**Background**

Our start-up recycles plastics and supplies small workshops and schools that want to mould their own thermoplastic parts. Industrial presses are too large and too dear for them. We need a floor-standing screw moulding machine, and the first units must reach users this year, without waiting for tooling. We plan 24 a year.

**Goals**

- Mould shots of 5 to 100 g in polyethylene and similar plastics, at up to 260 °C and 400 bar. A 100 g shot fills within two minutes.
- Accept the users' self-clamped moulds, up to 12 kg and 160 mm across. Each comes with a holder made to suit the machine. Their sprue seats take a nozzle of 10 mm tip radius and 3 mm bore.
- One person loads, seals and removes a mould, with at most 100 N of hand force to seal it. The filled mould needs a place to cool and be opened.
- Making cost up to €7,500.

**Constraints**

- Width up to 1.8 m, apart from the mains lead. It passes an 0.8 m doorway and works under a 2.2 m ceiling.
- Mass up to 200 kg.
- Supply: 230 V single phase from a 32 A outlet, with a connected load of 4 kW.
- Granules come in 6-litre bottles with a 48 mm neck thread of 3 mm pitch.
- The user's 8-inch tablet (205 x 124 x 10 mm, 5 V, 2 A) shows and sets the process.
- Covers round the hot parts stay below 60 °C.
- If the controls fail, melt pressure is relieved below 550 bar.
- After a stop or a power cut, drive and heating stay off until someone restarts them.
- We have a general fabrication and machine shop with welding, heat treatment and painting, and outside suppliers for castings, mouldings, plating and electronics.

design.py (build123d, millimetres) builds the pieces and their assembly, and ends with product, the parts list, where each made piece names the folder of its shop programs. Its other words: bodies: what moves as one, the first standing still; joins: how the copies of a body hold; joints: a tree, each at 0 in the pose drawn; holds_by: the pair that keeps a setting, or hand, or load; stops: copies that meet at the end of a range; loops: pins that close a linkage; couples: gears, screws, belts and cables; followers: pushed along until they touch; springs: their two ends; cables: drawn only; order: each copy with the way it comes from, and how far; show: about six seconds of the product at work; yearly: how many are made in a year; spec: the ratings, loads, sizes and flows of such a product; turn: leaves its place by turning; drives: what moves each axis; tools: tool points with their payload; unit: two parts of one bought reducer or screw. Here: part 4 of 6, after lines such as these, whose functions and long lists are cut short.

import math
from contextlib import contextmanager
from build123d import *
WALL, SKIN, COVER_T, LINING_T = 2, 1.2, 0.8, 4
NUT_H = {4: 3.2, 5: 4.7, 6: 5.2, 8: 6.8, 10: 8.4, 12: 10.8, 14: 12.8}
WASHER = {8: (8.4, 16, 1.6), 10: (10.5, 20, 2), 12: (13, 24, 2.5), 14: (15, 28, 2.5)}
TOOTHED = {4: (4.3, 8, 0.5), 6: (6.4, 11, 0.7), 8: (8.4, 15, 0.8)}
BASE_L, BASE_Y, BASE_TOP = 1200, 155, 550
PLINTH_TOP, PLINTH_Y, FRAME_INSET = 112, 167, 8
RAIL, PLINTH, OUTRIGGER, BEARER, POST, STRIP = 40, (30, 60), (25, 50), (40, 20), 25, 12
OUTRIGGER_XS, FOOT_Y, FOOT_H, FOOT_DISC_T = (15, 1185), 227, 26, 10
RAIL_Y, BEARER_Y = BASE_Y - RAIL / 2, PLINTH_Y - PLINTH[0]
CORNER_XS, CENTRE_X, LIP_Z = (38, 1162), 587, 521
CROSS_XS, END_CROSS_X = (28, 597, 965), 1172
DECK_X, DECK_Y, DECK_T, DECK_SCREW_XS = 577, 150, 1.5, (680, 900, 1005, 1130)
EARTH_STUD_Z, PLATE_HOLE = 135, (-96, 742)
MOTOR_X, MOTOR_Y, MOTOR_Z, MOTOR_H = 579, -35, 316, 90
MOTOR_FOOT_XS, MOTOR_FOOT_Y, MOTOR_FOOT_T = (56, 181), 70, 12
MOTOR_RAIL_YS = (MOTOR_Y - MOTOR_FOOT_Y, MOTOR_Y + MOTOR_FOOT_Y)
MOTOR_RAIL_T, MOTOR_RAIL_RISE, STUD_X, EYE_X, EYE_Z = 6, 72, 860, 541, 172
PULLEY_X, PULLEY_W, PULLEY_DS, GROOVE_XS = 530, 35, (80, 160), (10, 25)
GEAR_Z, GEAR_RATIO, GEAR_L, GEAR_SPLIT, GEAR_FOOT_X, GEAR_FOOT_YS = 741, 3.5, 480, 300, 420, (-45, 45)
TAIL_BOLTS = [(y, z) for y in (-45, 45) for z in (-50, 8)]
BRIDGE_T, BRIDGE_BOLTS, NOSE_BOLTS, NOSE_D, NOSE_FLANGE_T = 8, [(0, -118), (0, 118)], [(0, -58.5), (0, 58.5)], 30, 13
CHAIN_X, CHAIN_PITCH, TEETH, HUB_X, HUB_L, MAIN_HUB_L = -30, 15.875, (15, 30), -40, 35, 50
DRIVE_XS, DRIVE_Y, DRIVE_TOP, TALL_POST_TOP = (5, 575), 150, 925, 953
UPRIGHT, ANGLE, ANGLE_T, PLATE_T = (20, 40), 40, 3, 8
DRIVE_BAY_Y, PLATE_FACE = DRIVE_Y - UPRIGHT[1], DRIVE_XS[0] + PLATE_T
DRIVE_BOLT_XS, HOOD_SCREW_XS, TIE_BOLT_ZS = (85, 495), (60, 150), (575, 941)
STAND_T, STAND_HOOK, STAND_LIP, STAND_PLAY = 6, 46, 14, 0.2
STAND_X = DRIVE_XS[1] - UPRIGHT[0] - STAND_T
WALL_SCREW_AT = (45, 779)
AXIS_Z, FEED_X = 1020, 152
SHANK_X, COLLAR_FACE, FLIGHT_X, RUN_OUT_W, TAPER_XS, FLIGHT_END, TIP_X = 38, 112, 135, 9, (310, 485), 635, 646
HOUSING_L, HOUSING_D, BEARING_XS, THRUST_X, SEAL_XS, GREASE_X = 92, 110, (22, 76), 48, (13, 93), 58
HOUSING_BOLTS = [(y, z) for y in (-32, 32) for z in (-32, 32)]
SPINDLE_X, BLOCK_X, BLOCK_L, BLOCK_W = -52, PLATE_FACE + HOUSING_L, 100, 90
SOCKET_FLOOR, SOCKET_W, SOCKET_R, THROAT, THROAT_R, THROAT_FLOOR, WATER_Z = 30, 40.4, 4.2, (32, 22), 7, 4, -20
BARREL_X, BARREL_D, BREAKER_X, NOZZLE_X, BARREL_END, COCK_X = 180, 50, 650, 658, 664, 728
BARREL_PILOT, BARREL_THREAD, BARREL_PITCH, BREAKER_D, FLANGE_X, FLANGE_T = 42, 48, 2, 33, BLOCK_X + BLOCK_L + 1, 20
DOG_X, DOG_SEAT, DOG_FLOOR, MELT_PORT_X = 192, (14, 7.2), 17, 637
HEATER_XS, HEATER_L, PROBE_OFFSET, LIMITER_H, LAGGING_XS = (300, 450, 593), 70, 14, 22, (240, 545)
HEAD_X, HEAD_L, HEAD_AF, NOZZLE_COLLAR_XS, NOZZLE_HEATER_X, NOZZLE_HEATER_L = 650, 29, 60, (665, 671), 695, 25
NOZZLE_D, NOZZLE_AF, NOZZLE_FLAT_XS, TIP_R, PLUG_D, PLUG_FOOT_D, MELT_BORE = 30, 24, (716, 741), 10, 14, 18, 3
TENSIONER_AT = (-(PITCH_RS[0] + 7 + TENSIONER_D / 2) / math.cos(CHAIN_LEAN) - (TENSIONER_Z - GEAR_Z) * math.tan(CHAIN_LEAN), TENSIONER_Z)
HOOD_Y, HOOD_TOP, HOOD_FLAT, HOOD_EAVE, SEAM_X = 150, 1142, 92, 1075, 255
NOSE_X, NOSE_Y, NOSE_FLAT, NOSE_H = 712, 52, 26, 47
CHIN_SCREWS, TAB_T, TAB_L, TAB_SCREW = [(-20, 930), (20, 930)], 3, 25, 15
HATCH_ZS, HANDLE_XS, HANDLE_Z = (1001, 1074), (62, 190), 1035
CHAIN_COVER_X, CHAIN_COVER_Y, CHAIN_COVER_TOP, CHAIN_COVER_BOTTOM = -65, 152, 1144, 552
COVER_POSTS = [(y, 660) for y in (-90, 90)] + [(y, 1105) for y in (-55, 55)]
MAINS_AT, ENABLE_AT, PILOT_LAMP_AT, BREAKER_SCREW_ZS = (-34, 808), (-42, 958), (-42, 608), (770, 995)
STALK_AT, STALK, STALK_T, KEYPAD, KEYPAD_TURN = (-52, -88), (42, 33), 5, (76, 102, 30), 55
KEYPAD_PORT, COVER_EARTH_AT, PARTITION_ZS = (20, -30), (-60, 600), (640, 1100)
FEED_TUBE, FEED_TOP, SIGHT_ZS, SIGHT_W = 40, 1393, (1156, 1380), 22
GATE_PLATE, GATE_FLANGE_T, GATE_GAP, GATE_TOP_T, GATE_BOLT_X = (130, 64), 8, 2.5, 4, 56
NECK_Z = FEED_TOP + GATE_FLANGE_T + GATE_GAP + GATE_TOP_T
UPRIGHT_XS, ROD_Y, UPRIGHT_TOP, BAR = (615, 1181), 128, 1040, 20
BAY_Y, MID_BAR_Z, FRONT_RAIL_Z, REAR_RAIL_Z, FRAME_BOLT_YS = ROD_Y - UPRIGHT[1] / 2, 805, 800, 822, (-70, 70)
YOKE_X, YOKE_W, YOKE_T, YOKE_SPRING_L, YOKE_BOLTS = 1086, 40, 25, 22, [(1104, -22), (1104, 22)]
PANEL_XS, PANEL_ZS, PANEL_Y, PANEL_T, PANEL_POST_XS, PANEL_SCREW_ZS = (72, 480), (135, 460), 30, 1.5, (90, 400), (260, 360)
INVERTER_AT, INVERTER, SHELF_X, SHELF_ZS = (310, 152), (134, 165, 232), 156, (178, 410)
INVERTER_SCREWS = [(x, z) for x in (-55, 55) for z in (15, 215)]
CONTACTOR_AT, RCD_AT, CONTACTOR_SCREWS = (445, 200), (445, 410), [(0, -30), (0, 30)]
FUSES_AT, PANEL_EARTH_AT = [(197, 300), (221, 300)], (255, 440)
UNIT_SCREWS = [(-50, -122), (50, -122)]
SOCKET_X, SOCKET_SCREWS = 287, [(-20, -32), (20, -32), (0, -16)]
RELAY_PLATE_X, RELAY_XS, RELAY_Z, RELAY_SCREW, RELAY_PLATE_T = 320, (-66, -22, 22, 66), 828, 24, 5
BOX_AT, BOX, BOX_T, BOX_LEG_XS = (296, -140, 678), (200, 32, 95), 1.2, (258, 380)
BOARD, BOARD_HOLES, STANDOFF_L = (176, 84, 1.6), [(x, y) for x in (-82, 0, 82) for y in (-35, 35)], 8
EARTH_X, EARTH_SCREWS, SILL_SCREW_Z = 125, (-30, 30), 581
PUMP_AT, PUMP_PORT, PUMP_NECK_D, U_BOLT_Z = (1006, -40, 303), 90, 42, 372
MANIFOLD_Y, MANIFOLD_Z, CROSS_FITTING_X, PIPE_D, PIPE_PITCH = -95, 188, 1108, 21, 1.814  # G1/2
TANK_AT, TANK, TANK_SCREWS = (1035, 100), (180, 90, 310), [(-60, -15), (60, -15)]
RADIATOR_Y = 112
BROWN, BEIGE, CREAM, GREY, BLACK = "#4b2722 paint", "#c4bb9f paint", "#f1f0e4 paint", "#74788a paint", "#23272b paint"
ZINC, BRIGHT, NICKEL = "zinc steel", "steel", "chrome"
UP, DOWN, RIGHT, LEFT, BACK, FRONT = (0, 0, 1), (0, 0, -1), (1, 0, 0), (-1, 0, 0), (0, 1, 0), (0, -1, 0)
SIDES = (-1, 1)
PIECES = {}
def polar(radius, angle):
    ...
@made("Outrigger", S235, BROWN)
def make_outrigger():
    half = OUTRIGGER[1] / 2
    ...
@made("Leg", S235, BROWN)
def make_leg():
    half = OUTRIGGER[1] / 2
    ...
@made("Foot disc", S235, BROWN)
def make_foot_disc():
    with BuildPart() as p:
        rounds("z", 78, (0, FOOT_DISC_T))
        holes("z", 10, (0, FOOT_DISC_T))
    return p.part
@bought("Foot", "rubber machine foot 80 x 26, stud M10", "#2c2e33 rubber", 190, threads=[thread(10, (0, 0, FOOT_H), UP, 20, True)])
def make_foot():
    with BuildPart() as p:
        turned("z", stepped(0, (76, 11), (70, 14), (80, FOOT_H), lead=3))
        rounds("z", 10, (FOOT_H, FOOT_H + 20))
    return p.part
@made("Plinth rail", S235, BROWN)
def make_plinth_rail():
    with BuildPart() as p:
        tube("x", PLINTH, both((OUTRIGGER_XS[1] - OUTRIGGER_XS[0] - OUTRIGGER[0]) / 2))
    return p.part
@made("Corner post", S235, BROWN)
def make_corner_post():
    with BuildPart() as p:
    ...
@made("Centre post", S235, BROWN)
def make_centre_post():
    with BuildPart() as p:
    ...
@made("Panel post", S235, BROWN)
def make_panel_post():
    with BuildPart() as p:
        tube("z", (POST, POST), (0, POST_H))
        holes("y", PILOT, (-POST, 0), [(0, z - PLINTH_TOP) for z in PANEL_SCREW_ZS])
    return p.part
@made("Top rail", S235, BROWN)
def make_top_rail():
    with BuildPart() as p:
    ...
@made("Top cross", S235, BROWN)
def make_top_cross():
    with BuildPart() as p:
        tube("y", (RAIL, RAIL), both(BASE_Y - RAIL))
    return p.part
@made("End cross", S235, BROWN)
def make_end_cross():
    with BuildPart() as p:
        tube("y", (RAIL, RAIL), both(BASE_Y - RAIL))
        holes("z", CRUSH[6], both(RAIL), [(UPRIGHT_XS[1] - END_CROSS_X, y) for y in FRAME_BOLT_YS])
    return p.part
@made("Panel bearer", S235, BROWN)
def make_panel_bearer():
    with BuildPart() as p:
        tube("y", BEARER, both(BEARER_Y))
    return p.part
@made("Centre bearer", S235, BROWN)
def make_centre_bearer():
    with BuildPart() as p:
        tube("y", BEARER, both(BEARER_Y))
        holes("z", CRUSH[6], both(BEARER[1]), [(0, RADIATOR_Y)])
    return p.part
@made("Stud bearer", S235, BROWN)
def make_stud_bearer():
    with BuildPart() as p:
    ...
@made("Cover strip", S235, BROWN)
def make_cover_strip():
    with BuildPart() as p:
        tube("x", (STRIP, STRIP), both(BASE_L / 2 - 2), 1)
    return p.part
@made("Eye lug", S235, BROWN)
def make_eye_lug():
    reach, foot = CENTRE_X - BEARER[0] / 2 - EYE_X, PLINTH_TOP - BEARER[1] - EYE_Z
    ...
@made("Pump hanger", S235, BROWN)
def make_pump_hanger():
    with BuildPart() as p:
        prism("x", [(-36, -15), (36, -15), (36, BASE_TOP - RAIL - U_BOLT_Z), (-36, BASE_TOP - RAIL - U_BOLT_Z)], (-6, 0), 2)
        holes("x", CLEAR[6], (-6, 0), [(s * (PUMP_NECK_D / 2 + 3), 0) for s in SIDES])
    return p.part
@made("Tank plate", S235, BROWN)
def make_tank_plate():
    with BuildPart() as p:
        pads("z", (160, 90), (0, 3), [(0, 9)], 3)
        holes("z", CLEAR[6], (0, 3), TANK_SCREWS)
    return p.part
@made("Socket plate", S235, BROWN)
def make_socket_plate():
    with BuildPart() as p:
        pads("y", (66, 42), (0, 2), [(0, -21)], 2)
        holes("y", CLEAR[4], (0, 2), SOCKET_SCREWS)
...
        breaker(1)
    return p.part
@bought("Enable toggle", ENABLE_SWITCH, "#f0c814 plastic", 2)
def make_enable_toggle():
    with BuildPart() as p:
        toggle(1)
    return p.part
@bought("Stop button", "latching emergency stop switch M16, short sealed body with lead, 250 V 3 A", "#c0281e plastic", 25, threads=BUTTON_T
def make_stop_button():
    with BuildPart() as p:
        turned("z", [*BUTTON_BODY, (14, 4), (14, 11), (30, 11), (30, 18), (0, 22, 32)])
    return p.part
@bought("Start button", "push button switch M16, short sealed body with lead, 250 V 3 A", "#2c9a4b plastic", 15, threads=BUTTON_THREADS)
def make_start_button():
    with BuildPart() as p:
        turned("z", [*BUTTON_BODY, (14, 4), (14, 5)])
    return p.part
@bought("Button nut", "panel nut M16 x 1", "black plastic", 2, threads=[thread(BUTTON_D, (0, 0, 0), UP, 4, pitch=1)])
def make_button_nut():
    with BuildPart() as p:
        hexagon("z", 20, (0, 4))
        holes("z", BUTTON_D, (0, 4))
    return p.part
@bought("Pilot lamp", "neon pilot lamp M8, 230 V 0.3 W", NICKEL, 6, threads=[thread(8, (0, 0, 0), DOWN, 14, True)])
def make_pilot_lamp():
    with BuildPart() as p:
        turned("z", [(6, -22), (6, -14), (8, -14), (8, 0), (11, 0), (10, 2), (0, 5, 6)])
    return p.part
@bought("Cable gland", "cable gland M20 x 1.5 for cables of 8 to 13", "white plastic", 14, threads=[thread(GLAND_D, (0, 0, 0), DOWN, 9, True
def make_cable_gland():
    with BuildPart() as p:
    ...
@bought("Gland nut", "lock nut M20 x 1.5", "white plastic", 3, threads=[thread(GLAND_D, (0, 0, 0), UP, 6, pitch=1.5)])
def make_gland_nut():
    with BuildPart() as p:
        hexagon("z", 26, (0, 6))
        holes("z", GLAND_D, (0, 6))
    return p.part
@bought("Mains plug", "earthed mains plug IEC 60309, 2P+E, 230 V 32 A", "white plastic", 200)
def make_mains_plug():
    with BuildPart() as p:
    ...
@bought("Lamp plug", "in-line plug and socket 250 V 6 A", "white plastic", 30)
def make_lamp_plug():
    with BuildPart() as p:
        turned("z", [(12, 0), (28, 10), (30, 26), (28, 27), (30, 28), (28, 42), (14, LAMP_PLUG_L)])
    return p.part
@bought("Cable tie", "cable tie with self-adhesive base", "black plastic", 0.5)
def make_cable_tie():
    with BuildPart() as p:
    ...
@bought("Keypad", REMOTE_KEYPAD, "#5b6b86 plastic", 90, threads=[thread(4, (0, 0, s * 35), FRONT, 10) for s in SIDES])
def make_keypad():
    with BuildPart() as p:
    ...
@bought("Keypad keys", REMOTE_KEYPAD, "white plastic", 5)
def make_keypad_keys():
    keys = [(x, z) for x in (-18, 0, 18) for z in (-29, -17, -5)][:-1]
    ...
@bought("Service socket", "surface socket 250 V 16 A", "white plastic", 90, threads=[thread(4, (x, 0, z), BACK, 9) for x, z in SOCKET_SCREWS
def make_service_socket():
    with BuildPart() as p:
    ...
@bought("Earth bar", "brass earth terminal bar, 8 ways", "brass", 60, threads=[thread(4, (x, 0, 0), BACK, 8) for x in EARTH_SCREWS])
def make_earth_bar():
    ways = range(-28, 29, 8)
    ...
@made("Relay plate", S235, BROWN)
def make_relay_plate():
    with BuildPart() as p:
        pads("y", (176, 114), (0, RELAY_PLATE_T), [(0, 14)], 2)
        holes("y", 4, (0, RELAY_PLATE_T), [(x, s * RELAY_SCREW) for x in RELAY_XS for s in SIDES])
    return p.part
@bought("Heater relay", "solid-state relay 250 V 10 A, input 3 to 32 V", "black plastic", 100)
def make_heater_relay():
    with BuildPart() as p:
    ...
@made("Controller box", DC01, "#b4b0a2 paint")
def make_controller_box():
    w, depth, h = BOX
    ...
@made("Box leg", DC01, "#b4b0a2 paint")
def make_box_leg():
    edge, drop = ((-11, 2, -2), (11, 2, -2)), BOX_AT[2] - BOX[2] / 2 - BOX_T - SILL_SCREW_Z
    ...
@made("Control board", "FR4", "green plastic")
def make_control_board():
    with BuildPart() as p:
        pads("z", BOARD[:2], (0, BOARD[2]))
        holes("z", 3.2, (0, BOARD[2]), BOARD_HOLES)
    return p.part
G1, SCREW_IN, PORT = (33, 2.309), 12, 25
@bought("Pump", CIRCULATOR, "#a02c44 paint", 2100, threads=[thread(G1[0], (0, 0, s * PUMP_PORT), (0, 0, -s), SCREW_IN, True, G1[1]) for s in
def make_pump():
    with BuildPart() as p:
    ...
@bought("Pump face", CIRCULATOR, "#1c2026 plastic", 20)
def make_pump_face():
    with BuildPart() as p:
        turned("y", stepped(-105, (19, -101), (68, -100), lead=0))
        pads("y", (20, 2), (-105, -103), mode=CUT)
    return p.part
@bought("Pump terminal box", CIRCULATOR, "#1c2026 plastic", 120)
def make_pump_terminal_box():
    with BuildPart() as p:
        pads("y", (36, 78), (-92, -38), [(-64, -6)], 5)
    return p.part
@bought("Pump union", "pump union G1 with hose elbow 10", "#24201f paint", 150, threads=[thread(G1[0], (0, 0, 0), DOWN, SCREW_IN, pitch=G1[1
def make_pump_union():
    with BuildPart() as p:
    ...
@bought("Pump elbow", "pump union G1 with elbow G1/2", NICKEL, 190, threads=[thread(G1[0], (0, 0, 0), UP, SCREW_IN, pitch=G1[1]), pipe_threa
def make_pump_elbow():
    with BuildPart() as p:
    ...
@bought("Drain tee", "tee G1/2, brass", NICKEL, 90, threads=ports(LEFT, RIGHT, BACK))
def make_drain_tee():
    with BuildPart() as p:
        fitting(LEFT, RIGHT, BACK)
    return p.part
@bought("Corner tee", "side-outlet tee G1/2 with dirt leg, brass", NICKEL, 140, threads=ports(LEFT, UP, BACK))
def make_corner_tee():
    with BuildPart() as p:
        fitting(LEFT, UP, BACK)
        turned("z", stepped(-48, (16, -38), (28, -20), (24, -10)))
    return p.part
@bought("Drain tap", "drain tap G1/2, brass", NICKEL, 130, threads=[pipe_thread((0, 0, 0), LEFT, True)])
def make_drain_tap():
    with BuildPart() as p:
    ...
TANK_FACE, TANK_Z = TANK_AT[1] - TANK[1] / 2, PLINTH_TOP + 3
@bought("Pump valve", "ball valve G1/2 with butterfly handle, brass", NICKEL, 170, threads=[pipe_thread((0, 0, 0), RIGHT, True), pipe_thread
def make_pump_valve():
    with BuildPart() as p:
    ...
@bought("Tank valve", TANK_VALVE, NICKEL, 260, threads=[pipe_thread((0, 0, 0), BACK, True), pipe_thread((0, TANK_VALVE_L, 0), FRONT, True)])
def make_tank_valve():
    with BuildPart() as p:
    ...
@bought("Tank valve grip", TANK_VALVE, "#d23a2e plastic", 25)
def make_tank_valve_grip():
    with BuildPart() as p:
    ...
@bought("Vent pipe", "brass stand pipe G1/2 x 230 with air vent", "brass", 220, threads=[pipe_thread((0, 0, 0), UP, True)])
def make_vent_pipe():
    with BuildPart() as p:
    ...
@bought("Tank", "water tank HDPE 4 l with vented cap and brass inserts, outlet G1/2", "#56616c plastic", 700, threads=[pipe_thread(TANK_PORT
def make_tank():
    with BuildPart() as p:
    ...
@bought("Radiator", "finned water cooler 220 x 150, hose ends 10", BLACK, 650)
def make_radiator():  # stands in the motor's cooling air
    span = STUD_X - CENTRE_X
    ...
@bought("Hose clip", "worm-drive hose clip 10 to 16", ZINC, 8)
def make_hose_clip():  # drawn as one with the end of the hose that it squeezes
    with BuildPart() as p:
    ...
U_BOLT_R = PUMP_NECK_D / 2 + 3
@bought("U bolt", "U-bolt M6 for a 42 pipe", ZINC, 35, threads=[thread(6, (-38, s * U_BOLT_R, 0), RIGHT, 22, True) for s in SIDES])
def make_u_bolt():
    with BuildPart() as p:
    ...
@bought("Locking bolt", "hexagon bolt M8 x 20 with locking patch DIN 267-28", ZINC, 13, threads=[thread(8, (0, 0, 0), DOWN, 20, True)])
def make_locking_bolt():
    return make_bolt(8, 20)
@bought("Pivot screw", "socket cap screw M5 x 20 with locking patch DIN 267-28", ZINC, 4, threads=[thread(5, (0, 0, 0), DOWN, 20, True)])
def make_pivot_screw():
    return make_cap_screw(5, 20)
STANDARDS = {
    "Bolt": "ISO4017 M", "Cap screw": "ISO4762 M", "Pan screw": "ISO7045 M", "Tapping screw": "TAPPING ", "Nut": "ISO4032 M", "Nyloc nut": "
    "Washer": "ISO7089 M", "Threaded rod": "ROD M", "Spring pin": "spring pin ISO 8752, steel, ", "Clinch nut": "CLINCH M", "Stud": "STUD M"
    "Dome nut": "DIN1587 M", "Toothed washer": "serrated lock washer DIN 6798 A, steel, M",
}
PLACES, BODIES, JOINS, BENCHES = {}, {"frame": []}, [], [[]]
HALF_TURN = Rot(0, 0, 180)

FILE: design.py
def standard(kind, *sizes):
    """Enters a standard part in the parts list, and gives its name."""
    size = "x".join(f"{s:g}" for s in sizes)
    name = f"{kind} {'M' * STANDARDS[kind].endswith('M')}{size}"
    PIECES[name] = {"bought": STANDARDS[kind] + size, "finish": ZINC}
    return name


def facing(way, *point):
    """A place whose z axis points that way."""
    way, side = Vector(way).normalized(), Vector(BACK if way[0] else RIGHT)
    return Plane(point, x_dir=side - way * side.dot(way), z_dir=way).location


def copy_of(piece, place, body="frame"):
    PLACES.setdefault(piece, []).append(place)
    BODIES.setdefault(body, []).append(f"{piece}-{len(PLACES[piece])}")
    return BODIES[body][-1]


def put(copies, way=UP, travel=150, **how):
    BENCHES[-1].append({"put": list(copies), **(how or {"from": list(way), "travel": travel})})
    return list(copies)


def fit(piece, *places, way=UP, travel=150, body="frame", **how):
    """One step of the assembly: copies of a piece that all come in the same way."""
    return put([copy_of(piece, place, body) for place in places], way, travel, **how)


def unit(place, *parts, way=UP, travel=150, **how):
    """One step for a bought unit; a part is its name, or (name, body) if it moves."""
    return put([copy_of(part, place) if isinstance(part, str) else copy_of(part[0], place, part[1]) for part in parts], way, travel, **how)


def fasten(part, way, *points, body="frame", travel=None):
    """Standard parts that bear on these points of a face which looks that way."""
    return fit(standard(*part), *[facing(way, *point) for point in points], way=way, travel=travel or (part[2] + 5 if len(part) > 2 else 25), body=body)


def nutted(nut, washer, d, way, *points, body="frame", travel=None):
    """Washers of one kind on these points of a face, and nuts on them."""
    thickness = (WASHER if washer == "Washer" else TOOTHED)[d][2] if washer else 0
    if washer:
        fasten((washer, d), way, *points, body=body, travel=travel)
    fasten((nut, d), way, *[tuple(Vector(point) + Vector(way) * thickness) for point in points], body=body, travel=travel)


def through(d, length, way, grip, *points, body="frame", kind="Bolt", nut="Nut", washer=None, travel=None):
    """Bolts through a grip, and their nuts."""
    back = tuple(-w for w in way)
    for point in points:
        fasten((kind, d, length), way, point, body=body, travel=travel)
        nutted(nut, washer, d, back, tuple(Vector(point) + Vector(back) * grip), body=body, travel=length - grip + 2)


@contextmanager
def aside(name, way=UP, travel=150, **how):
    """Steps that are done on a bench, and then go in as one."""
    BENCHES.append([])
    yield
    steps = BENCHES.pop()
    BENCHES[-1].append({"group": name, "steps": steps})
    put(["@" + name], way, travel, **how)


def join(kind, these, those):
    """Each of these to each of those."""
    JOINS.extend([a, b, kind] for a in these for b in those)
    return these


def pair(kind, these, those):
    """The first of these to the first of those, and so on."""
    JOINS.extend([a, b, kind] for a, b in zip(these, those))
    return these


def sleeved(member, d, length, way, *middles):
    name, carrier = f"Crush sleeve M{d}x{length}", PIECES[member[0].rpartition("-")[0]]
    name = name if carrier["finish"] == BROWN else "Beige c" + name[1:]
    PIECES[name] = {**carrier, "folder": f"crush_sleeve_m{d}x{length}"}
    join("weld", fit(name, *[facing(way, *point) for point in middles], way=way, travel=length + 15), member)
    return member


def clipped(carrier, way, *tips):
    """Hose clips on the hose ends of one fitting."""
    join("clamp", fit("Hose clip", *[facing(way, *tip) for tip in tips], way=way, travel=20), carrier)


# Base frame, MIG welded
outriggers = fit("Outrigger", *[Pos(x, 0, PLINTH_TOP - OUTRIGGER[1] / 2) for x in OUTRIGGER_XS])
FEET = [(x, s) for s in SIDES for x in OUTRIGGER_XS]
legs = pair("weld", fit("Leg", *[Pos(x, s * FOOT_Y, FOOT_H + FOOT_DISC_T) * Rot(0, 0, 90 - 90 * s) for x, s in FEET], way=DOWN), outriggers * 2)
pair("weld", fit("Foot disc", *[Pos(x, s * FOOT_Y, FOOT_H) for x, s in FEET], way=DOWN), legs)
plinths = join("weld", fit("Plinth rail", *[Pos(BASE_L / 2, s * (PLINTH_Y - PLINTH[0] / 2), PLINTH_TOP - PLINTH[1] / 2) for s in SIDES]), outriggers)
BEARER_Z, TOP_RAIL_Z, PANEL_POST_Y = PLINTH_TOP - BEARER[1] / 2, BASE_TOP - RAIL / 2, PANEL_Y + PANEL_T + POST / 2
panel_bearers = join("weld", fit("Panel bearer", *[Pos(x, 0, BEARER_Z) for x in PANEL_POST_XS]), plinths)
centre_bearer = join("weld", fit("Centre bearer", Pos(CENTRE_X, 0, BEARER_Z)), plinths)
stud_bearer = join("weld", fit("Stud bearer", Pos(STUD_X, 0, BEARER_Z)), plinths)
sleeved(centre_bearer, 6, BEARER[1], UP, (CENTRE_X, RADIATOR_Y, BEARER_Z))
sleeved(stud_bearer, 6, BEARER[1], UP, (STUD_X, RADIATOR_Y, BEARER_Z))
sleeved(stud_bearer, 12, BEARER[1], UP, *[(STUD_X, y, BEARER_Z) for y in MOTOR_RAIL_YS])
join("weld", fit("Eye lug", *[Pos(EYE_X, y + 7, EYE_Z) for y in MOTOR_RAIL_YS]), centre_bearer)
join("weld", fit("Tank plate", Pos(*TANK_AT, PLINTH_TOP)), plinths[1:])
pair("weld", fit("Panel post", *[Pos(x, PANEL_POST_Y, PLINTH_TOP) for x in PANEL_POST_XS]), panel_bearers)
corner_posts, top_rails = [], []
for s, plinth in zip(SIDES, plinths):
    corners = join("weld", fit("Corner post", *[Pos(x, s * (BASE_Y - PLINTH[0] / 2), PLINTH_TOP) * Rot(0, 0, 90 - 90 * s) for x in CORNER_XS]), [plinth])
    posts = corners + join("weld", fit("Centre post", Pos(CENTRE_X, s * (BASE_Y - POST / 2), PLINTH_TOP) * Rot(0, 0, 90 - 90 * s)), [plinth])
    rail = join("weld", fit("Top rail", Pos(0, s * RAIL_Y, TOP_RAIL_Z)), posts)
    pair("weld", fit("Cover strip", *[Pos(BASE_L / 2, s * (BASE_Y + STRIP / 2), z + STRIP / 2) for z in (PLINTH_TOP, LIP_Z)], way=(0, s, 0)), [plinth, *rail])
    sleeved(posts[2:], 8, POST, RIGHT, (CENTRE_X, s * (BASE_Y - POST / 2), EARTH_STUD_Z))
    sleeved(rail, 8, RAIL, UP, *[(x, s * RAIL_Y, TOP_RAIL_Z) for x in DRIVE_BOLT_XS])
    corner_posts.append(corners)
    top_rails += rail
crosses = join("weld", fit("Top cross", *[Pos(x, 0, TOP_RAIL_Z) for x in CROSS_XS]), top_rails)
end_cross = join("weld", fit("End cross", Pos(END_CROSS_X, 0, TOP_RAIL_Z)), top_rails)
sleeved(end_cross, 6, RAIL, UP, *[(UPRIGHT_XS[1], y, TOP_RAIL_Z) for y in FRAME_BOLT_YS])
join("weld", fit("Pump hanger", Pos(PUMP_AT[0] - PUMP_NECK_D / 2, PUMP_AT[1], U_BOLT_Z), way=DOWN, travel=50), crosses[2:])
SOCKET_AT = (SOCKET_X, 4 - BASE_Y, BASE_TOP - RAIL)
join("weld", fit("Socket plate", Pos(SOCKET_AT), way=FRONT), top_rails[:1])
fit("Foot", *[Pos(x, s * FOOT_Y, 0) for x, s in FEET], way=DOWN, travel=40)
EARTH_STUD = (CENTRE_X - POST / 2, POST / 2 - BASE_Y, EARTH_STUD_Z)
through(8, 40, LEFT, POST, EARTH_STUD, nut="Nyloc nut", washer="Toothed washer")
TAPPING = ("Tapping screw", 4.2, 9.5)

# Motor on its rails; the nuts on the four studs tension the belts
RAIL_TOP = MOTOR_Z - MOTOR_H
fit("Eye bolt", *[Pos(EYE_X, y, EYE_Z) for y in MOTOR_RAIL_YS], way=LEFT, travel=60)
through(10, 35, BACK, 20, *[(EYE_X, y + 13, EYE_Z) for y in MOTOR_RAIL_YS], nut="Nyloc nut")
studs = lambda x, z: [(x, y, z) for y in MOTOR_RAIL_YS]
fasten(("Threaded rod", 12, 170), UP, *studs(STUD_X, RAIL_TOP + 20), travel=60)
fasten(("Nut", 12), DOWN, *studs(STUD_X, PLINTH_TOP - BEARER[1]))
nutted("Nut", "Washer", 12, UP, *studs(STUD_X, PLINTH_TOP), travel=150)
UNDER_RAIL = RAIL_TOP - MOTOR_RAIL_T - NUT_H[12]
fasten(("Nut", 12), UP, *studs(STUD_X, UNDER_RAIL), *studs(EYE_X, UNDER_RAIL + MOTOR_RAIL_RISE), travel=80)
MOTOR_AT, MOTOR_FEET = Pos(MOTOR_X, MOTOR_Y, MOTOR_Z), [(MOTOR_X + x, y) for x in MOTOR_FOOT_XS for y in MOTOR_RAIL_YS]
fit("Motor rail", *[Pos(MOTOR_X, y, RAIL_TOP) for y in MOTOR_RAIL_YS], travel=80)
nutted("Nut", "Washer", 12, UP, *studs(STUD_X, RAIL_TOP), *studs(EYE_X, RAIL_TOP + MOTOR_RAIL_RISE), travel=60)
with aside("motor", path=[[0, 0, 30], [84, 0, 0], [0, -400, 0]]):
    unit(MOTOR_AT, "Motor stator", "Motor cowl", ("Motor rotor", "motor rotor"))
    fit(standard("Key", 8, 7, KEY_L), MOTOR_AT * Pos(MOTOR_KEY_X, 0, 8), body="motor rotor")
    fit("Motor pulley", Pos(PULLEY_X, MOTOR_Y, MOTOR_Z), way=LEFT, body="motor rotor")
    fit("End washer", facing(LEFT, PULLEY_X - 2, MOTOR_Y, MOTOR_Z), way=LEFT, body="motor rotor")
    fit("Locking bolt", facing(LEFT, PULLEY_X - 5, MOTOR_Y, MOTOR_Z), way=LEFT, travel=25, body="motor rotor")
through(8, 30, DOWN, MOTOR_RAIL_T + MOTOR_FOOT_T, *[(x, y, RAIL_TOP - MOTOR_RAIL_T) for x, y in MOTOR_FEET], nut="Nyloc nut")

# Cooling water
RADIATOR_PORTS, TANK_RETURN, PUMP_OUTLET = [(x, RADIATOR_Y, PLINTH_TOP + 176) for x in (CENTRE_X + 38, STUD_X - 38)], plus((*TANK_AT, TANK_Z), (-55, -62, 205)), plus(PUMP_AT, (0, 42, PUMP_PORT + 34))
clipped(fit("Radiator", Pos(CENTRE_X, RADIATOR_Y, PLINTH_TOP), path=[[0, 0, 20], [40, 0, 0], [0, 200, 0]]), UP, *RADIATOR_PORTS)
through(6, 30, UP, 22, *[(x, RADIATOR_Y, PLINTH_TOP + 2) for x in (CENTRE_X, STUD_X)])
clipped(fit("Tank", Pos(*TANK_AT, TANK_Z), path=[[0, 0, 15], [0, 250, 0]]), LEFT, TANK_RETURN)
fasten(("Bolt", 6, 12), DOWN, *[(*plus(TANK_AT, screw), PLINTH_TOP) for screw in TANK_SCREWS])
MAINS_EARTH_STUD = (EARTH_STUD[0], -EARTH_STUD[1], EARTH_STUD_Z)
through(8, 40, LEFT, POST, MAINS_EARTH_STUD, nut="Nyloc nut", washer="Toothed washer")
INSIDE = PORT - SCREW_IN
unit(Pos(CROSS_FITTING_X, MANIFOLD_Y + INSIDE, MANIFOLD_Z), "Tank valve", "Tank valve grip", way=FRONT, travel=300)
with aside("pump", FRONT, 300):
    unit(Pos(PUMP_AT), "Pump", "Pump face", "Pump terminal box")
    clipped(fit("Pump union", Pos(PUMP_AT) * Pos(0, 0, PUMP_PORT)), BACK, PUMP_OUTLET)
    fit("Pump elbow", Pos(PUMP_AT) * Pos(0, 0, -PUMP_PORT), way=DOWN)
    fit("Drain tee", Pos(PUMP_AT[0], MANIFOLD_Y, MANIFOLD_Z), way=FRONT)
    fit("Drain tap", Pos(PUMP_AT[0] - INSIDE, MANIFOLD_Y, MANIFOLD_Z), way=LEFT)
    fit("Pump valve", Pos(PUMP_AT[0] + INSIDE, MANIFOLD_Y, MANIFOLD_Z), way=RIGHT)
    fit("Corner tee", Pos(CROSS_FITTING_X, MANIFOLD_Y, MANIFOLD_Z), way=RIGHT)
    fit("Vent pipe", Pos(CROSS_FITTING_X, MANIFOLD_Y, MANIFOLD_Z + INSIDE))
fit("U bolt", Pos(*PUMP_AT[:2], U_BOLT_Z), way=RIGHT, travel=260)
fasten(("Nut", 6), LEFT, *[(PUMP_AT[0] - PUMP_NECK_D / 2 - 6, PUMP_AT[1] + s * U_BOLT_R, U_BOLT_Z) for s in SIDES])

# Drive frame, MIG welded, with relays and gearbox
ON_AXIS = lambda x, y=0: Pos(x, y, AXIS_Z)
GEAR_AT, RAIL_INSIDE = Pos(PLATE_FACE, 0, GEAR_Z), ANGLE_T - DRIVE_Y
with aside("drive frame", UP, 200):
    POST_YS = [s * (DRIVE_Y - UPRIGHT[1] / 2) for s in SIDES]
    bearer = fit("Gearbox bearer", Pos(GEAR_FOOT_X, 0, BASE_TOP + ANGLE_T + RAIL / 2))
    sleeved(bearer, 10, RAIL, UP, *[(GEAR_FOOT_X, y, BASE_TOP + ANGLE_T + RAIL / 2) for y in GEAR_FOOT_YS])
    sills = fit("Front sill", Pos(DRIVE_MID, -DRIVE_Y, BASE_TOP), way=FRONT) + fit("Rear sill", Pos(DRIVE_MID, DRIVE_Y, BASE_TOP) * HALF_TURN, way=BACK)
    short_posts = fit("Short post", *[Pos(DRIVE_XS[0] + UPRIGHT[0] / 2, y, BASE_TOP) for y in POST_YS], way=LEFT)
    tall_posts = fit("Tall post", *[Pos(DRIVE_XS[1] - UPRIGHT[0] / 2, y, BASE_TOP) * Rot(0, 0, 180 * (y < 0)) for y in POST_YS], way=RIGHT)
    for post, s in zip(tall_posts, SIDES):
        sleeved([post], 8, UPRIGHT[0], RIGHT, *[(DRIVE_XS[1] - UPRIGHT[0] / 2, s * ROD_Y, z) for z in TIE_BOLT_ZS])
    rails = fit("Drive rail", Pos(DRIVE_MID, -DRIVE_Y, DRIVE_TOP) * Rot(0, 180, 0), Pos(DRIVE_MID, DRIVE_Y, DRIVE_TOP) * Rot(180, 0, 0))
    join("weld", bearer, sills)
    pair("weld", (sills + rails) * 2, short_posts * 2 + tall_posts * 2)
    join("weld", fit("Bearing plate", ON_AXIS(DRIVE_XS[0]), way=LEFT), short_posts)
    join("weld", fit("Relay plate", Pos(RELAY_PLATE_X, RAIL_INSIDE, RELAY_Z), way=BACK, travel=100), rails[:1])
    join("weld", fit("Drip pan", Pos(0, 0, DRIVE_TOP)), rails)
    fit("Plate grommet", Pos(DRIVE_XS[0], *PLATE_HOLE), way=RIGHT, travel=30)
    fit("Heater relay", *[Pos(RELAY_PLATE_X + x, RAIL_INSIDE + RELAY_PLATE_T, RELAY_Z) for x in RELAY_XS], way=BACK, travel=350)
    fasten(("Pan screw", 4, 8), BACK, *[(RELAY_PLATE_X + x, RAIL_INSIDE + RELAY_PLATE_T + 3, RELAY_Z + s * RELAY_SCREW) for x in RELAY_XS for s in SIDES])
    unit(GEAR_AT, "Gearbox case", "Gearbox boot", ("Gearbox input", "gearbox input"), ("Gearbox output", "gearbox output"), way=RIGHT, travel=650)
    fasten(("Cap screw", 8, 25), LEFT, *[(DRIVE_XS[0], y, GEAR_Z + z) for y, z in TAIL_BOLTS])
    fasten(("Bolt", 10, 60), DOWN, *[(GEAR_FOOT_X, y, BASE_TOP + ANGLE_T) for y in GEAR_FOOT_YS])
    BELL_X = PLATE_FACE + GEAR_L
    with aside("bell bridge", RIGHT):
        fit("Bell bridge", Pos(BELL_X, 0, GEAR_Z))
        unit(Pos(BELL_X, 0, GEAR_Z), "Nose bearing housing", ("Nose bearing ring", "gearbox input"), way=LEFT)
        through(14, 40, RIGHT, BRIDGE_T + NOSE_FLANGE_T, *[(BELL_X + BRIDGE_T, y, GEAR_Z + z) for y, z in NOSE_BOLTS], washer="Washer")
    fasten(("Bolt", 10, 25), RIGHT, *[(BELL_X + BRIDGE_T, y, GEAR_Z + z) for y, z in BRIDGE_BOLTS])
through(8, 55, UP, RAIL + ANGLE_T, *[(x, s * RAIL_Y, BASE_TOP + ANGLE_T) for x in DRIVE_BOLT_XS for s in SIDES], kind="Cap screw", nut="Nyloc nut", travel=100)
fit(standard("Key", 8, 7, KEY_L), Pos(INPUT_KEY_X, 0, GEAR_Z + 8), body="gearbox input", travel=30)
fit("Gearbox pulley", Pos(PULLEY_X, 0, GEAR_Z), way=RIGHT, body="gearbox input")
fit("End washer", facing(RIGHT, PULLEY_X + PULLEY_W - 6, 0, GEAR_Z), way=RIGHT, body="gearbox input")
fit("Locking bolt", facing(RIGHT, PULLEY_X + PULLEY_W - 3, 0, GEAR_Z), way=RIGHT, travel=25, body="gearbox input")
fit("Belt", *[Pos(PULLEY_X + x, MOTOR_Y, MOTOR_Z) for x in GROOVE_XS], in_place="wound")  # endless, and rolled over the rims while the motor is raised

# Gear panel; its shelves are spot welded
with aside("gear panel", FRONT, 350):
    panel = fit("Gear panel", Pos(PANEL_XS[0], PANEL_Y, PANEL_ZS[0]))
    join("weld", fit("Unit shelf", *[Pos(SHELF_X, PANEL_Y, z) for z in SHELF_ZS], way=FRONT), panel)
    for piece, z in zip(("Power supply", "Mains filter"), SHELF_ZS[::-1]):
        fit(piece, Pos(SHELF_X, PANEL_Y, z), way=FRONT, travel=200)
        fasten(("Pan screw", 4, 8), DOWN, *[(SHELF_X + x, PANEL_Y + y, z - PANEL_T) for x, y in UNIT_SCREWS])
    through(4, 10, FRONT, PANEL_T, (PANEL_EARTH_AT[0], PANEL_Y, PANEL_EARTH_AT[1]), kind="Pan screw", washer="Toothed washer")
    switchgear = [("Contactor", CONTACTOR_AT), ("Fault breaker", RCD_AT), *[("Branch fuse", at) for at in FUSES_AT]]
    for piece, (x, z), screws in [("Inverter", INVERTER_AT, INVERTER_SCREWS), *[(*gear, CONTACTOR_SCREWS) for gear in switchgear]]:
        fit(piece, Pos(x, PANEL_Y, z), way=FRONT, travel=200)
        fasten(("Pan screw", 4, 8), BACK, *[(x + dx, PANEL_Y + PANEL_T, z + dz) for dx, dz in screws])
fasten(TAPPING, FRONT, *[(x, PANEL_Y, z) for x in PANEL_POST_XS for z in PANEL_SCREW_ZS])
fit("Service socket", Pos(SOCKET_AT) * Pos(0, 2, 0), path=[[75, 0, 0], [0, -150, 0]])
fasten(("Pan screw", 4, 10), FRONT, *[plus(SOCKET_AT, (x, 0, z)) for x, z in SOCKET_SCREWS])

# Spindle cartridge: thrust goes from the collar through the front inner ring, the spacer and the thrust bearing into the housing's web.
# The lock nut clamps sprocket, seal sleeve and rear inner ring against the spindle's shoulder
with aside("spindle cartridge", RIGHT, 150):
    housing = fit("Bearing housing", ON_AXIS(PLATE_FACE))
    with aside("spindle", RIGHT, 200):
        spindle = fit("Spindle", ON_AXIS(SPINDLE_X), body="screw")
        front_bearing = unit(ON_AXIS(BEARING_XS[1]), "Front bearing outer", ("Front bearing inner", "screw"), way=LEFT, travel=160)
        fit("Thrust spacer", ON_AXIS(BEARING_XS[1] - SPACER_L), way=LEFT, body="screw")
        unit(ON_AXIS(THRUST_X), "Thrust housing ring", ("Thrust shaft ring", "screw"), way=LEFT)
    rear_bearing = unit(ON_AXIS(BEARING_XS[0]), "Bearing outer", ("Bearing inner", "screw"), way=LEFT)
    pair("press", front_bearing + rear_bearing, (housing + spindle) * 2)
    fit("Seal sleeve", ON_AXIS(HUB_X + MAIN_HUB_L), way=LEFT, body="screw")
    join("press", fit("Lip seal", ON_AXIS(SEAL_XS[0]), way=LEFT) + fit("Front lip seal", ON_AXIS(SEAL_XS[1] + 8) * HALF_TURN, way=RIGHT), housing)
    fit("Grease nipple", facing(FRONT, GREASE_X, -HOUSING_D / 2, AXIS_Z), way=FRONT, travel=20)
fasten(("Cap screw", 8, 25), LEFT, *[(DRIVE_XS[0], y, AXIS_Z + z) for y, z in HOUSING_BOLTS])
fit(standard("Key", 10, 8, MAIN_KEY_L), ON_AXIS(MAIN_KEY_X) * Pos(0, 0, 12.5), body="screw", path=[[0, 0, 6], [-70, 0, 0]])
fit("Large sprocket", ON_AXIS(HUB_X), way=LEFT, body="screw")
fit("Lock nut", ON_AXIS(HUB_X), way=LEFT, body="screw")
fit(standard("Key", 8, 7, KEY_L), Pos(HUB_KEY_X, 0, GEAR_Z + 8), body="gearbox output", travel=30)
fit("Small sprocket", Pos(HUB_X, 0, GEAR_Z), way=LEFT, body="gearbox output")
fit("End washer", facing(LEFT, HUB_X, 0, GEAR_Z), way=LEFT, body="gearbox output")
fit("Locking bolt", facing(LEFT, HUB_X - 3, 0, GEAR_Z), way=LEFT, travel=25, body="gearbox output")
fit("Chain", Pos(CHAIN_X, 0, GEAR_Z), in_place="wound")
fit("Tensioner post", Pos(DRIVE_XS[0], *TENSIONER_AT), way=LEFT)
fit("Chain tensioner", Pos(HUB_X + 0.25, *TENSIONER_AT), way=LEFT)
fit("End washer", facing(LEFT, HUB_X, *TENSIONER_AT), way=LEFT)
through(8, 70, LEFT, PLATE_FACE - HUB_X + 3, (HUB_X - 3, *TENSIONER_AT), nut="Nyloc nut", washer="Washer")

# Feed block, barrel, screw and nozzle. For cleaning, barrel and screw slide 170 toward the mould as one, and leave the stand to the front
fit("Feed block", ON_AXIS(BLOCK_X), way=RIGHT)
with aside("barrel", RIGHT, 520):
    barrel = fit("Barrel", ON_AXIS(BARREL_X))
    fit("Barrel flange", ON_AXIS(FLANGE_X), way=LEFT)
fit("Dog screw", ON_AXIS(DOG_X) * Pos(0, 0, DOG_FLOOR), travel=40)
fasten(("Cap screw", 8, 140), RIGHT, *[(FLANGE_END, y, AXIS_Z + z) for y, z in HOUSING_BOLTS])
NIPPLE_Y, NIPPLE_Z = BLOCK_W / 2 + 25, AXIS_Z + WATER_Z
for s in SIDES:
    clipped(fit("Hose nipple", facing((0, s, 0), FEED_X, s * BLOCK_W / 2, NIPPLE_Z), way=(0, s, 0)), (0, s, 0), (FEED_X, s * NIPPLE_Y, NIPPLE_Z))
heaters = join("clamp", fit("Band heater", *[ON_AXIS(x) for x in HEATER_XS], way=RIGHT, travel=450), barrel)
join("tie", fit("Lagging", ON_AXIS(LAGGING_XS[0]), way=RIGHT, travel=470), heaters[:2])  # its binding wire is left out
fit("Barrel stand", ON_AXIS(STAND_X), way=BACK, travel=350)
tie_bolts = lambda x, zs=TIE_BOLT_ZS: [(x, s * ROD_Y, z) for z in zs for s in SIDES]
for x, z, length in zip((STAND_X + STAND_T, STAND_X), TIE_BOLT_ZS, (80, 85)):
    for point in tie_bolts(x, [z]):
        fit(standard("Bolt", 8, length), facing(LEFT, *point), path=[[-95, 0, 0], [0, 0, 50]])
fit("Thermocouple", *[ON_AXIS(x) * Pos(0, 0, BARREL_D / 2) for x in PROBE_XS])
fit("Heat limiter", *[ON_AXIS(x) * Pos(0, 0, BARREL_D / 2) for x in LIMITER_XS])
for piece, s in zip(("Burst plug", "Melt sensor"), SIDES):
    fit(piece, facing((0, 0, s), MELT_PORT_X, 0, AXIS_Z + s * BARREL_D / 2), way=(0, 0, s), travel=30)
with aside("screw", RIGHT, 660):
    fit("Screw", ON_AXIS(SHANK_X), body="screw")
    fit(standard("Key", 6, 6, SHANK_KEY_L), ON_AXIS(SHANK_KEY_X) * Pos(0, 0, SHANK_KEY_FLOOR), body="screw")
fasten(("Cap screw", 8, 100), LEFT, (SPINDLE_X, 0, AXIS_Z), body="screw")  # the draw bolt goes in with thread locker
fit("Breaker plate", ON_AXIS(BREAKER_X), way=RIGHT)
nozzle = fit("Nozzle", ON_AXIS(NOZZLE_X), way=RIGHT)
fit("Barrel head", ON_AXIS(HEAD_X), way=RIGHT)
heaters += join("clamp", fit("Nozzle heater", ON_AXIS(NOZZLE_HEATER_X), way=RIGHT), nozzle)
for piece, s in zip(("Front jacket", "Rear jacket"), SIDES):
    join("tie", fit(piece, ON_AXIS(0), way=(0, s, 0)), heaters[2:3])  # their binding wire is left out

# Controller and earth bar
with aside("controller", path=[[0, 0, 22], [0, -200, 0]]):
    box = fit("Controller box", Pos(BOX_AT))
    join("weld", fit("Box leg", *[Pos(x, RAIL_INSIDE, BOX_AT[2] - BOX[2] / 2 - BOX_T) for x in BOX_LEG_XS], way=DOWN), box)
    on_board = lambda y: [plus(BOX_AT, (x, y - BOX_T, z)) for x, z in BOARD_HOLES]
    join("press", fasten(("Standoff", 3, STANDOFF_L), BACK, *on_board(0)), box)
    fit("Control board", facing(BACK, *plus(BOX_AT, (0, STANDOFF_L - BOX_T, 0))), way=BACK)
    fasten(("Pan screw", 3, 6), BACK, *on_board(STANDOFF_L + BOARD[2]))
fasten(TAPPING, FRONT, *[(x, -DRIVE_Y, SILL_SCREW_Z) for x in BOX_LEG_XS])
fit("Earth bar", Pos(EARTH_X, RAIL_INSIDE, SILL_SCREW_Z), travel=40)
fasten(("Pan screw", 4, 10), FRONT, *[(EARTH_X + x, -DRIVE_Y, SILL_SCREW_Z) for x in EARTH_SCREWS])

# Hood; its facets are TIG welded at their edges and dressed. The lid lifts off the hot end after two screws, and the chin comes off after two more
with aside("end wall", RIGHT):
    fit("End wall", Pos(DRIVE_XS[1], 0, BASE_TOP))
    through(6, 8, RIGHT, SKIN, (HOOD_END, *WALL_SCREW_AT), kind="Pan screw")
for piece, s in zip(("Front apron", "Rear apron"), SIDES):
    fit(piece, ON_AXIS(0), way=(0, s, 0))
    fasten(TAPPING, DOWN, *[(x, s * RAIL_Y, DRIVE_TOP - ANGLE_T) for x in APRON_SCREW_XS], travel=60)
with aside("chin", RIGHT, 200):
    join("weld", fit("Nose chin", ON_AXIS(0)), fit("Nose plate", ON_AXIS(NOSE_X), way=UP))
fasten(TAPPING, RIGHT, *[(HOOD_END + SKIN, y, z) for y, z in CHIN_SCREWS])
fasten(("Nut", 8), RIGHT, *tie_bolts(HOOD_END, TIE_BOLT_ZS[:1]), *tie_bolts(HOOD_END + SKIN, TIE_BOLT_ZS[1:]), travel=80)
fasten(("Nut", 8), RIGHT, *tie_bolts(UPRIGHT_XS[0] - UPRIGHT[0] / 2 - NUT_H[8]), travel=60)
fit("Cock plug", ON_AXIS(COCK_X), way=DOWN, body="cock")
fasten(("Washer", 8), UP, (COCK_X, 0, AXIS_Z + NOZZLE_AF / 2 + 0.1), body="cock")
fasten(("Nut", 8), UP, (COCK_X, 0, AXIS_Z + NOZZLE_AF / 2 + 0.1 + WASHER[8][2]), body="cock")
with aside("rear hood", UP, 250):
    rear_hood = fit("Rear hood", ON_AXIS(0))
    join("weld", fit("Hood tab", *[ON_AXIS(0) * facing(*sided(s, SLOPE_OUT), *sided(s, SEAM_MID)[0]) for s in SIDES], way=DOWN, travel=30), rear_hood)
for s in SIDES:
    fasten(TAPPING, DOWN, *[(x, s * RAIL_Y, DRIVE_TOP - ANGLE_T) for x in HOOD_SCREW_XS], travel=60)
with aside("lid", UP, 200):
    roof = fit("Hood roof", ON_AXIS(0))
    nose = join("weld", fit("Nose roof", ON_AXIS(0), way=RIGHT), roof)
    join("weld", fit("Front cheek", ON_AXIS(0), way=FRONT) + fit("Rear cheek", ON_AXIS(0), way=BACK), roof + nose)
on_lid = lambda height: [tuple(screw + LID_OUT * height + Vector(0, 0, AXIS_Z)) for screw in LID_SCREWS]
fasten(("Toothed washer", 4), tuple(LID_OUT), *on_lid(SKIN))
fasten(("Pan screw", 4, 8), tuple(LID_OUT), *on_lid(SKIN + TOOTHED[4][2]))
HATCH_Y = -HOOD_Y - SKIN

# Chain cover with switches and keypad
fit("Cover spacer", *[facing(LEFT, DRIVE_XS[0], y, z) for y, z in COVER_POSTS], way=LEFT)
COVER_FACE = CHAIN_COVER_X - SKIN
KEYPAD_AT = Pos(STALK_AT[0] - STALK[0] - 18, STALK_AT[1], CHAIN_COVER_TOP + 2 * SKIN + STALK_T + STALK[1] + KEYPAD[1] / 2) * Rot(0, 0, KEYPAD_TURN) * Pos(0, KEYPAD[2] / 2, 0)
with aside("chain cover", LEFT):
    cover = fit("Chain cover", ON_AXIS(CHAIN_COVER_X))
    stalk = join("weld", fit("Keypad stalk", Pos(*STALK_AT, CHAIN_COVER_TOP + SKIN + STALK_T)), cover)
    join("weld", fit("Keypad case", KEYPAD_AT), stalk)
    fit("Small grommet", KEYPAD_AT * facing(BACK, KEYPAD_PORT[0], 0, KEYPAD_PORT[1]), way=(*polar(1, KEYPAD_TURN + 90), 0), travel=15)
    fit("Small grommet", Pos(STALK_AT[0], STALK_AT[1] + 20, CHAIN_COVER_TOP), travel=15)
    through(4, 12, LEFT, SKIN, (COVER_FACE, *COVER_EARTH_AT), kind="Pan screw", washer="Toothed washer")
    unit(KEYPAD_AT, "Keypad", "Keypad keys", way=(*polar(1, KEYPAD_TURN - 90), 0))
    fit(standard("Pan screw", 4, 10), *[KEYPAD_AT * facing(BACK, 0, SKIN, s * 35) for s in SIDES], way=(*polar(1, KEYPAD_TURN + 90), 0), travel=20)
    unit(Pos(MAINS_AT[0], -CHAIN_COVER_Y, MAINS_AT[1]), "Mains breaker", "Mains toggle", way=BACK, travel=60)
    unit(Pos(ENABLE_AT[0], -CHAIN_COVER_Y, ENABLE_AT[1]), "Enable switch", "Enable toggle", way=BACK, travel=60)
    fit("Breaker keeper", ON_AXIS(CHAIN_COVER_X + SKIN, BREAKER_BACK + SKIN), way=RIGHT)
    fasten(TAPPING, LEFT, *[(COVER_FACE, BREAKER_BACK + 14, z) for z in BREAKER_SCREW_ZS])
    fit("Pilot lamp", facing(FRONT, PILOT_LAMP_AT[0], -CHAIN_COVER_Y - SKIN, PILOT_LAMP_AT[1]), way=FRONT)
    fasten(("Nut", 8), BACK, (PILOT_LAMP_AT[0], -CHAIN_COVER_Y, PILOT_LAMP_AT[1]))
fasten(("Pan screw", 6, 12), LEFT, *[(COVER_FACE, y, z) for y, z in COVER_POSTS])

# Feed tube, gate and bottle
GATE_Z = FEED_TOP + GATE_FLANGE_T
with aside("feed tube"):
    feed_tube = fit("Feed tube", Pos(FEED_X, 0, FEED_FOOT))
    join("weld", fit("Gate flange", Pos(FEED_X, 0, FEED_TOP)), feed_tube)
    join("glue", fit("Sight glass", Pos(FEED_X, -FEED_TUBE / 2, sum(SIGHT_ZS) / 2), way=FRONT), feed_tube)
    fasten(("Bolt", 5, 25), DOWN, *[(FEED_X + x, y, FEED_TOP) for x, y in GATE_BOLTS])
    fit("Gate guide", *[Pos(FEED_X + x, y, GATE_Z) * Rot(0, 0, 180 * (x < 0)) for x, y in GATE_BOLTS])
    fit("Feed gate", Pos(FEED_X, 0, GATE_Z), body="gate")
    with aside("neck plate"):
        join("weld", fit("Neck plate", Pos(FEED_X, 0, GATE_Z + GATE_GAP)), fit("Neck socket", Pos(FEED_X, 0, NECK_Z)))
    fasten(("Wing nut", 5), UP, *[(FEED_X + x, y, NECK_Z) for x, y in GATE_BOLTS])
fit(standard("Bolt", 5, 30), facing(FRONT, FEED_X, -FEED_TUBE / 2 - 30, AXIS_Z + FEED_SCREW_Z), path=[[0, -35, 0], [0, 0, -20], [0, -120, 0]])
with aside("hatch", FRONT):
    fit("Hatch", Pos(HATCH_MID[0], HATCH_Y, HATCH_MID[1]))
    fit("Bow handle", Pos(sum(HANDLE_XS) / 2, HATCH_Y - COVER_T, HANDLE_Z), way=FRONT)
    fasten(("Pan screw", 4, 8), BACK, *[(x, HATCH_Y, HANDLE_Z) for x in HANDLE_XS])
fasten(TAPPING, FRONT, *[(x, HATCH_Y - COVER_T, HATCH_MID[1]) for x in HATCH_SCREW_XS])
with aside("bottle"):
    bottle = unit(Pos(FEED_X, 0, NECK_Z), "Bottle", "Bottle ring")
    join("rests", fit("Granules", Pos(FEED_X, 0, NECK_Z), in_place="poured"), bottle[:1])

# Mould frame, MIG welded
fit("Deck", Pos(DECK_X, 0, BASE_TOP), way=RIGHT, travel=650)
ROD_YS, M14, WASHER_T = (-ROD_Y, ROD_Y), NUT_H[14], WASHER[14][2]
FRONT_ROD, YOKE_TOP = ROD_YS[0], AXIS_Z + YOKE_T / 2


def strung(part, x, ys=ROD_YS):
    """Parts that are held between the uprights, from x to the right, for the tie rods to be screwed through."""
    return fit(part if isinstance(part, str) else standard(*part), *[facing(RIGHT, x, y, AXIS_Z) for y in ys])
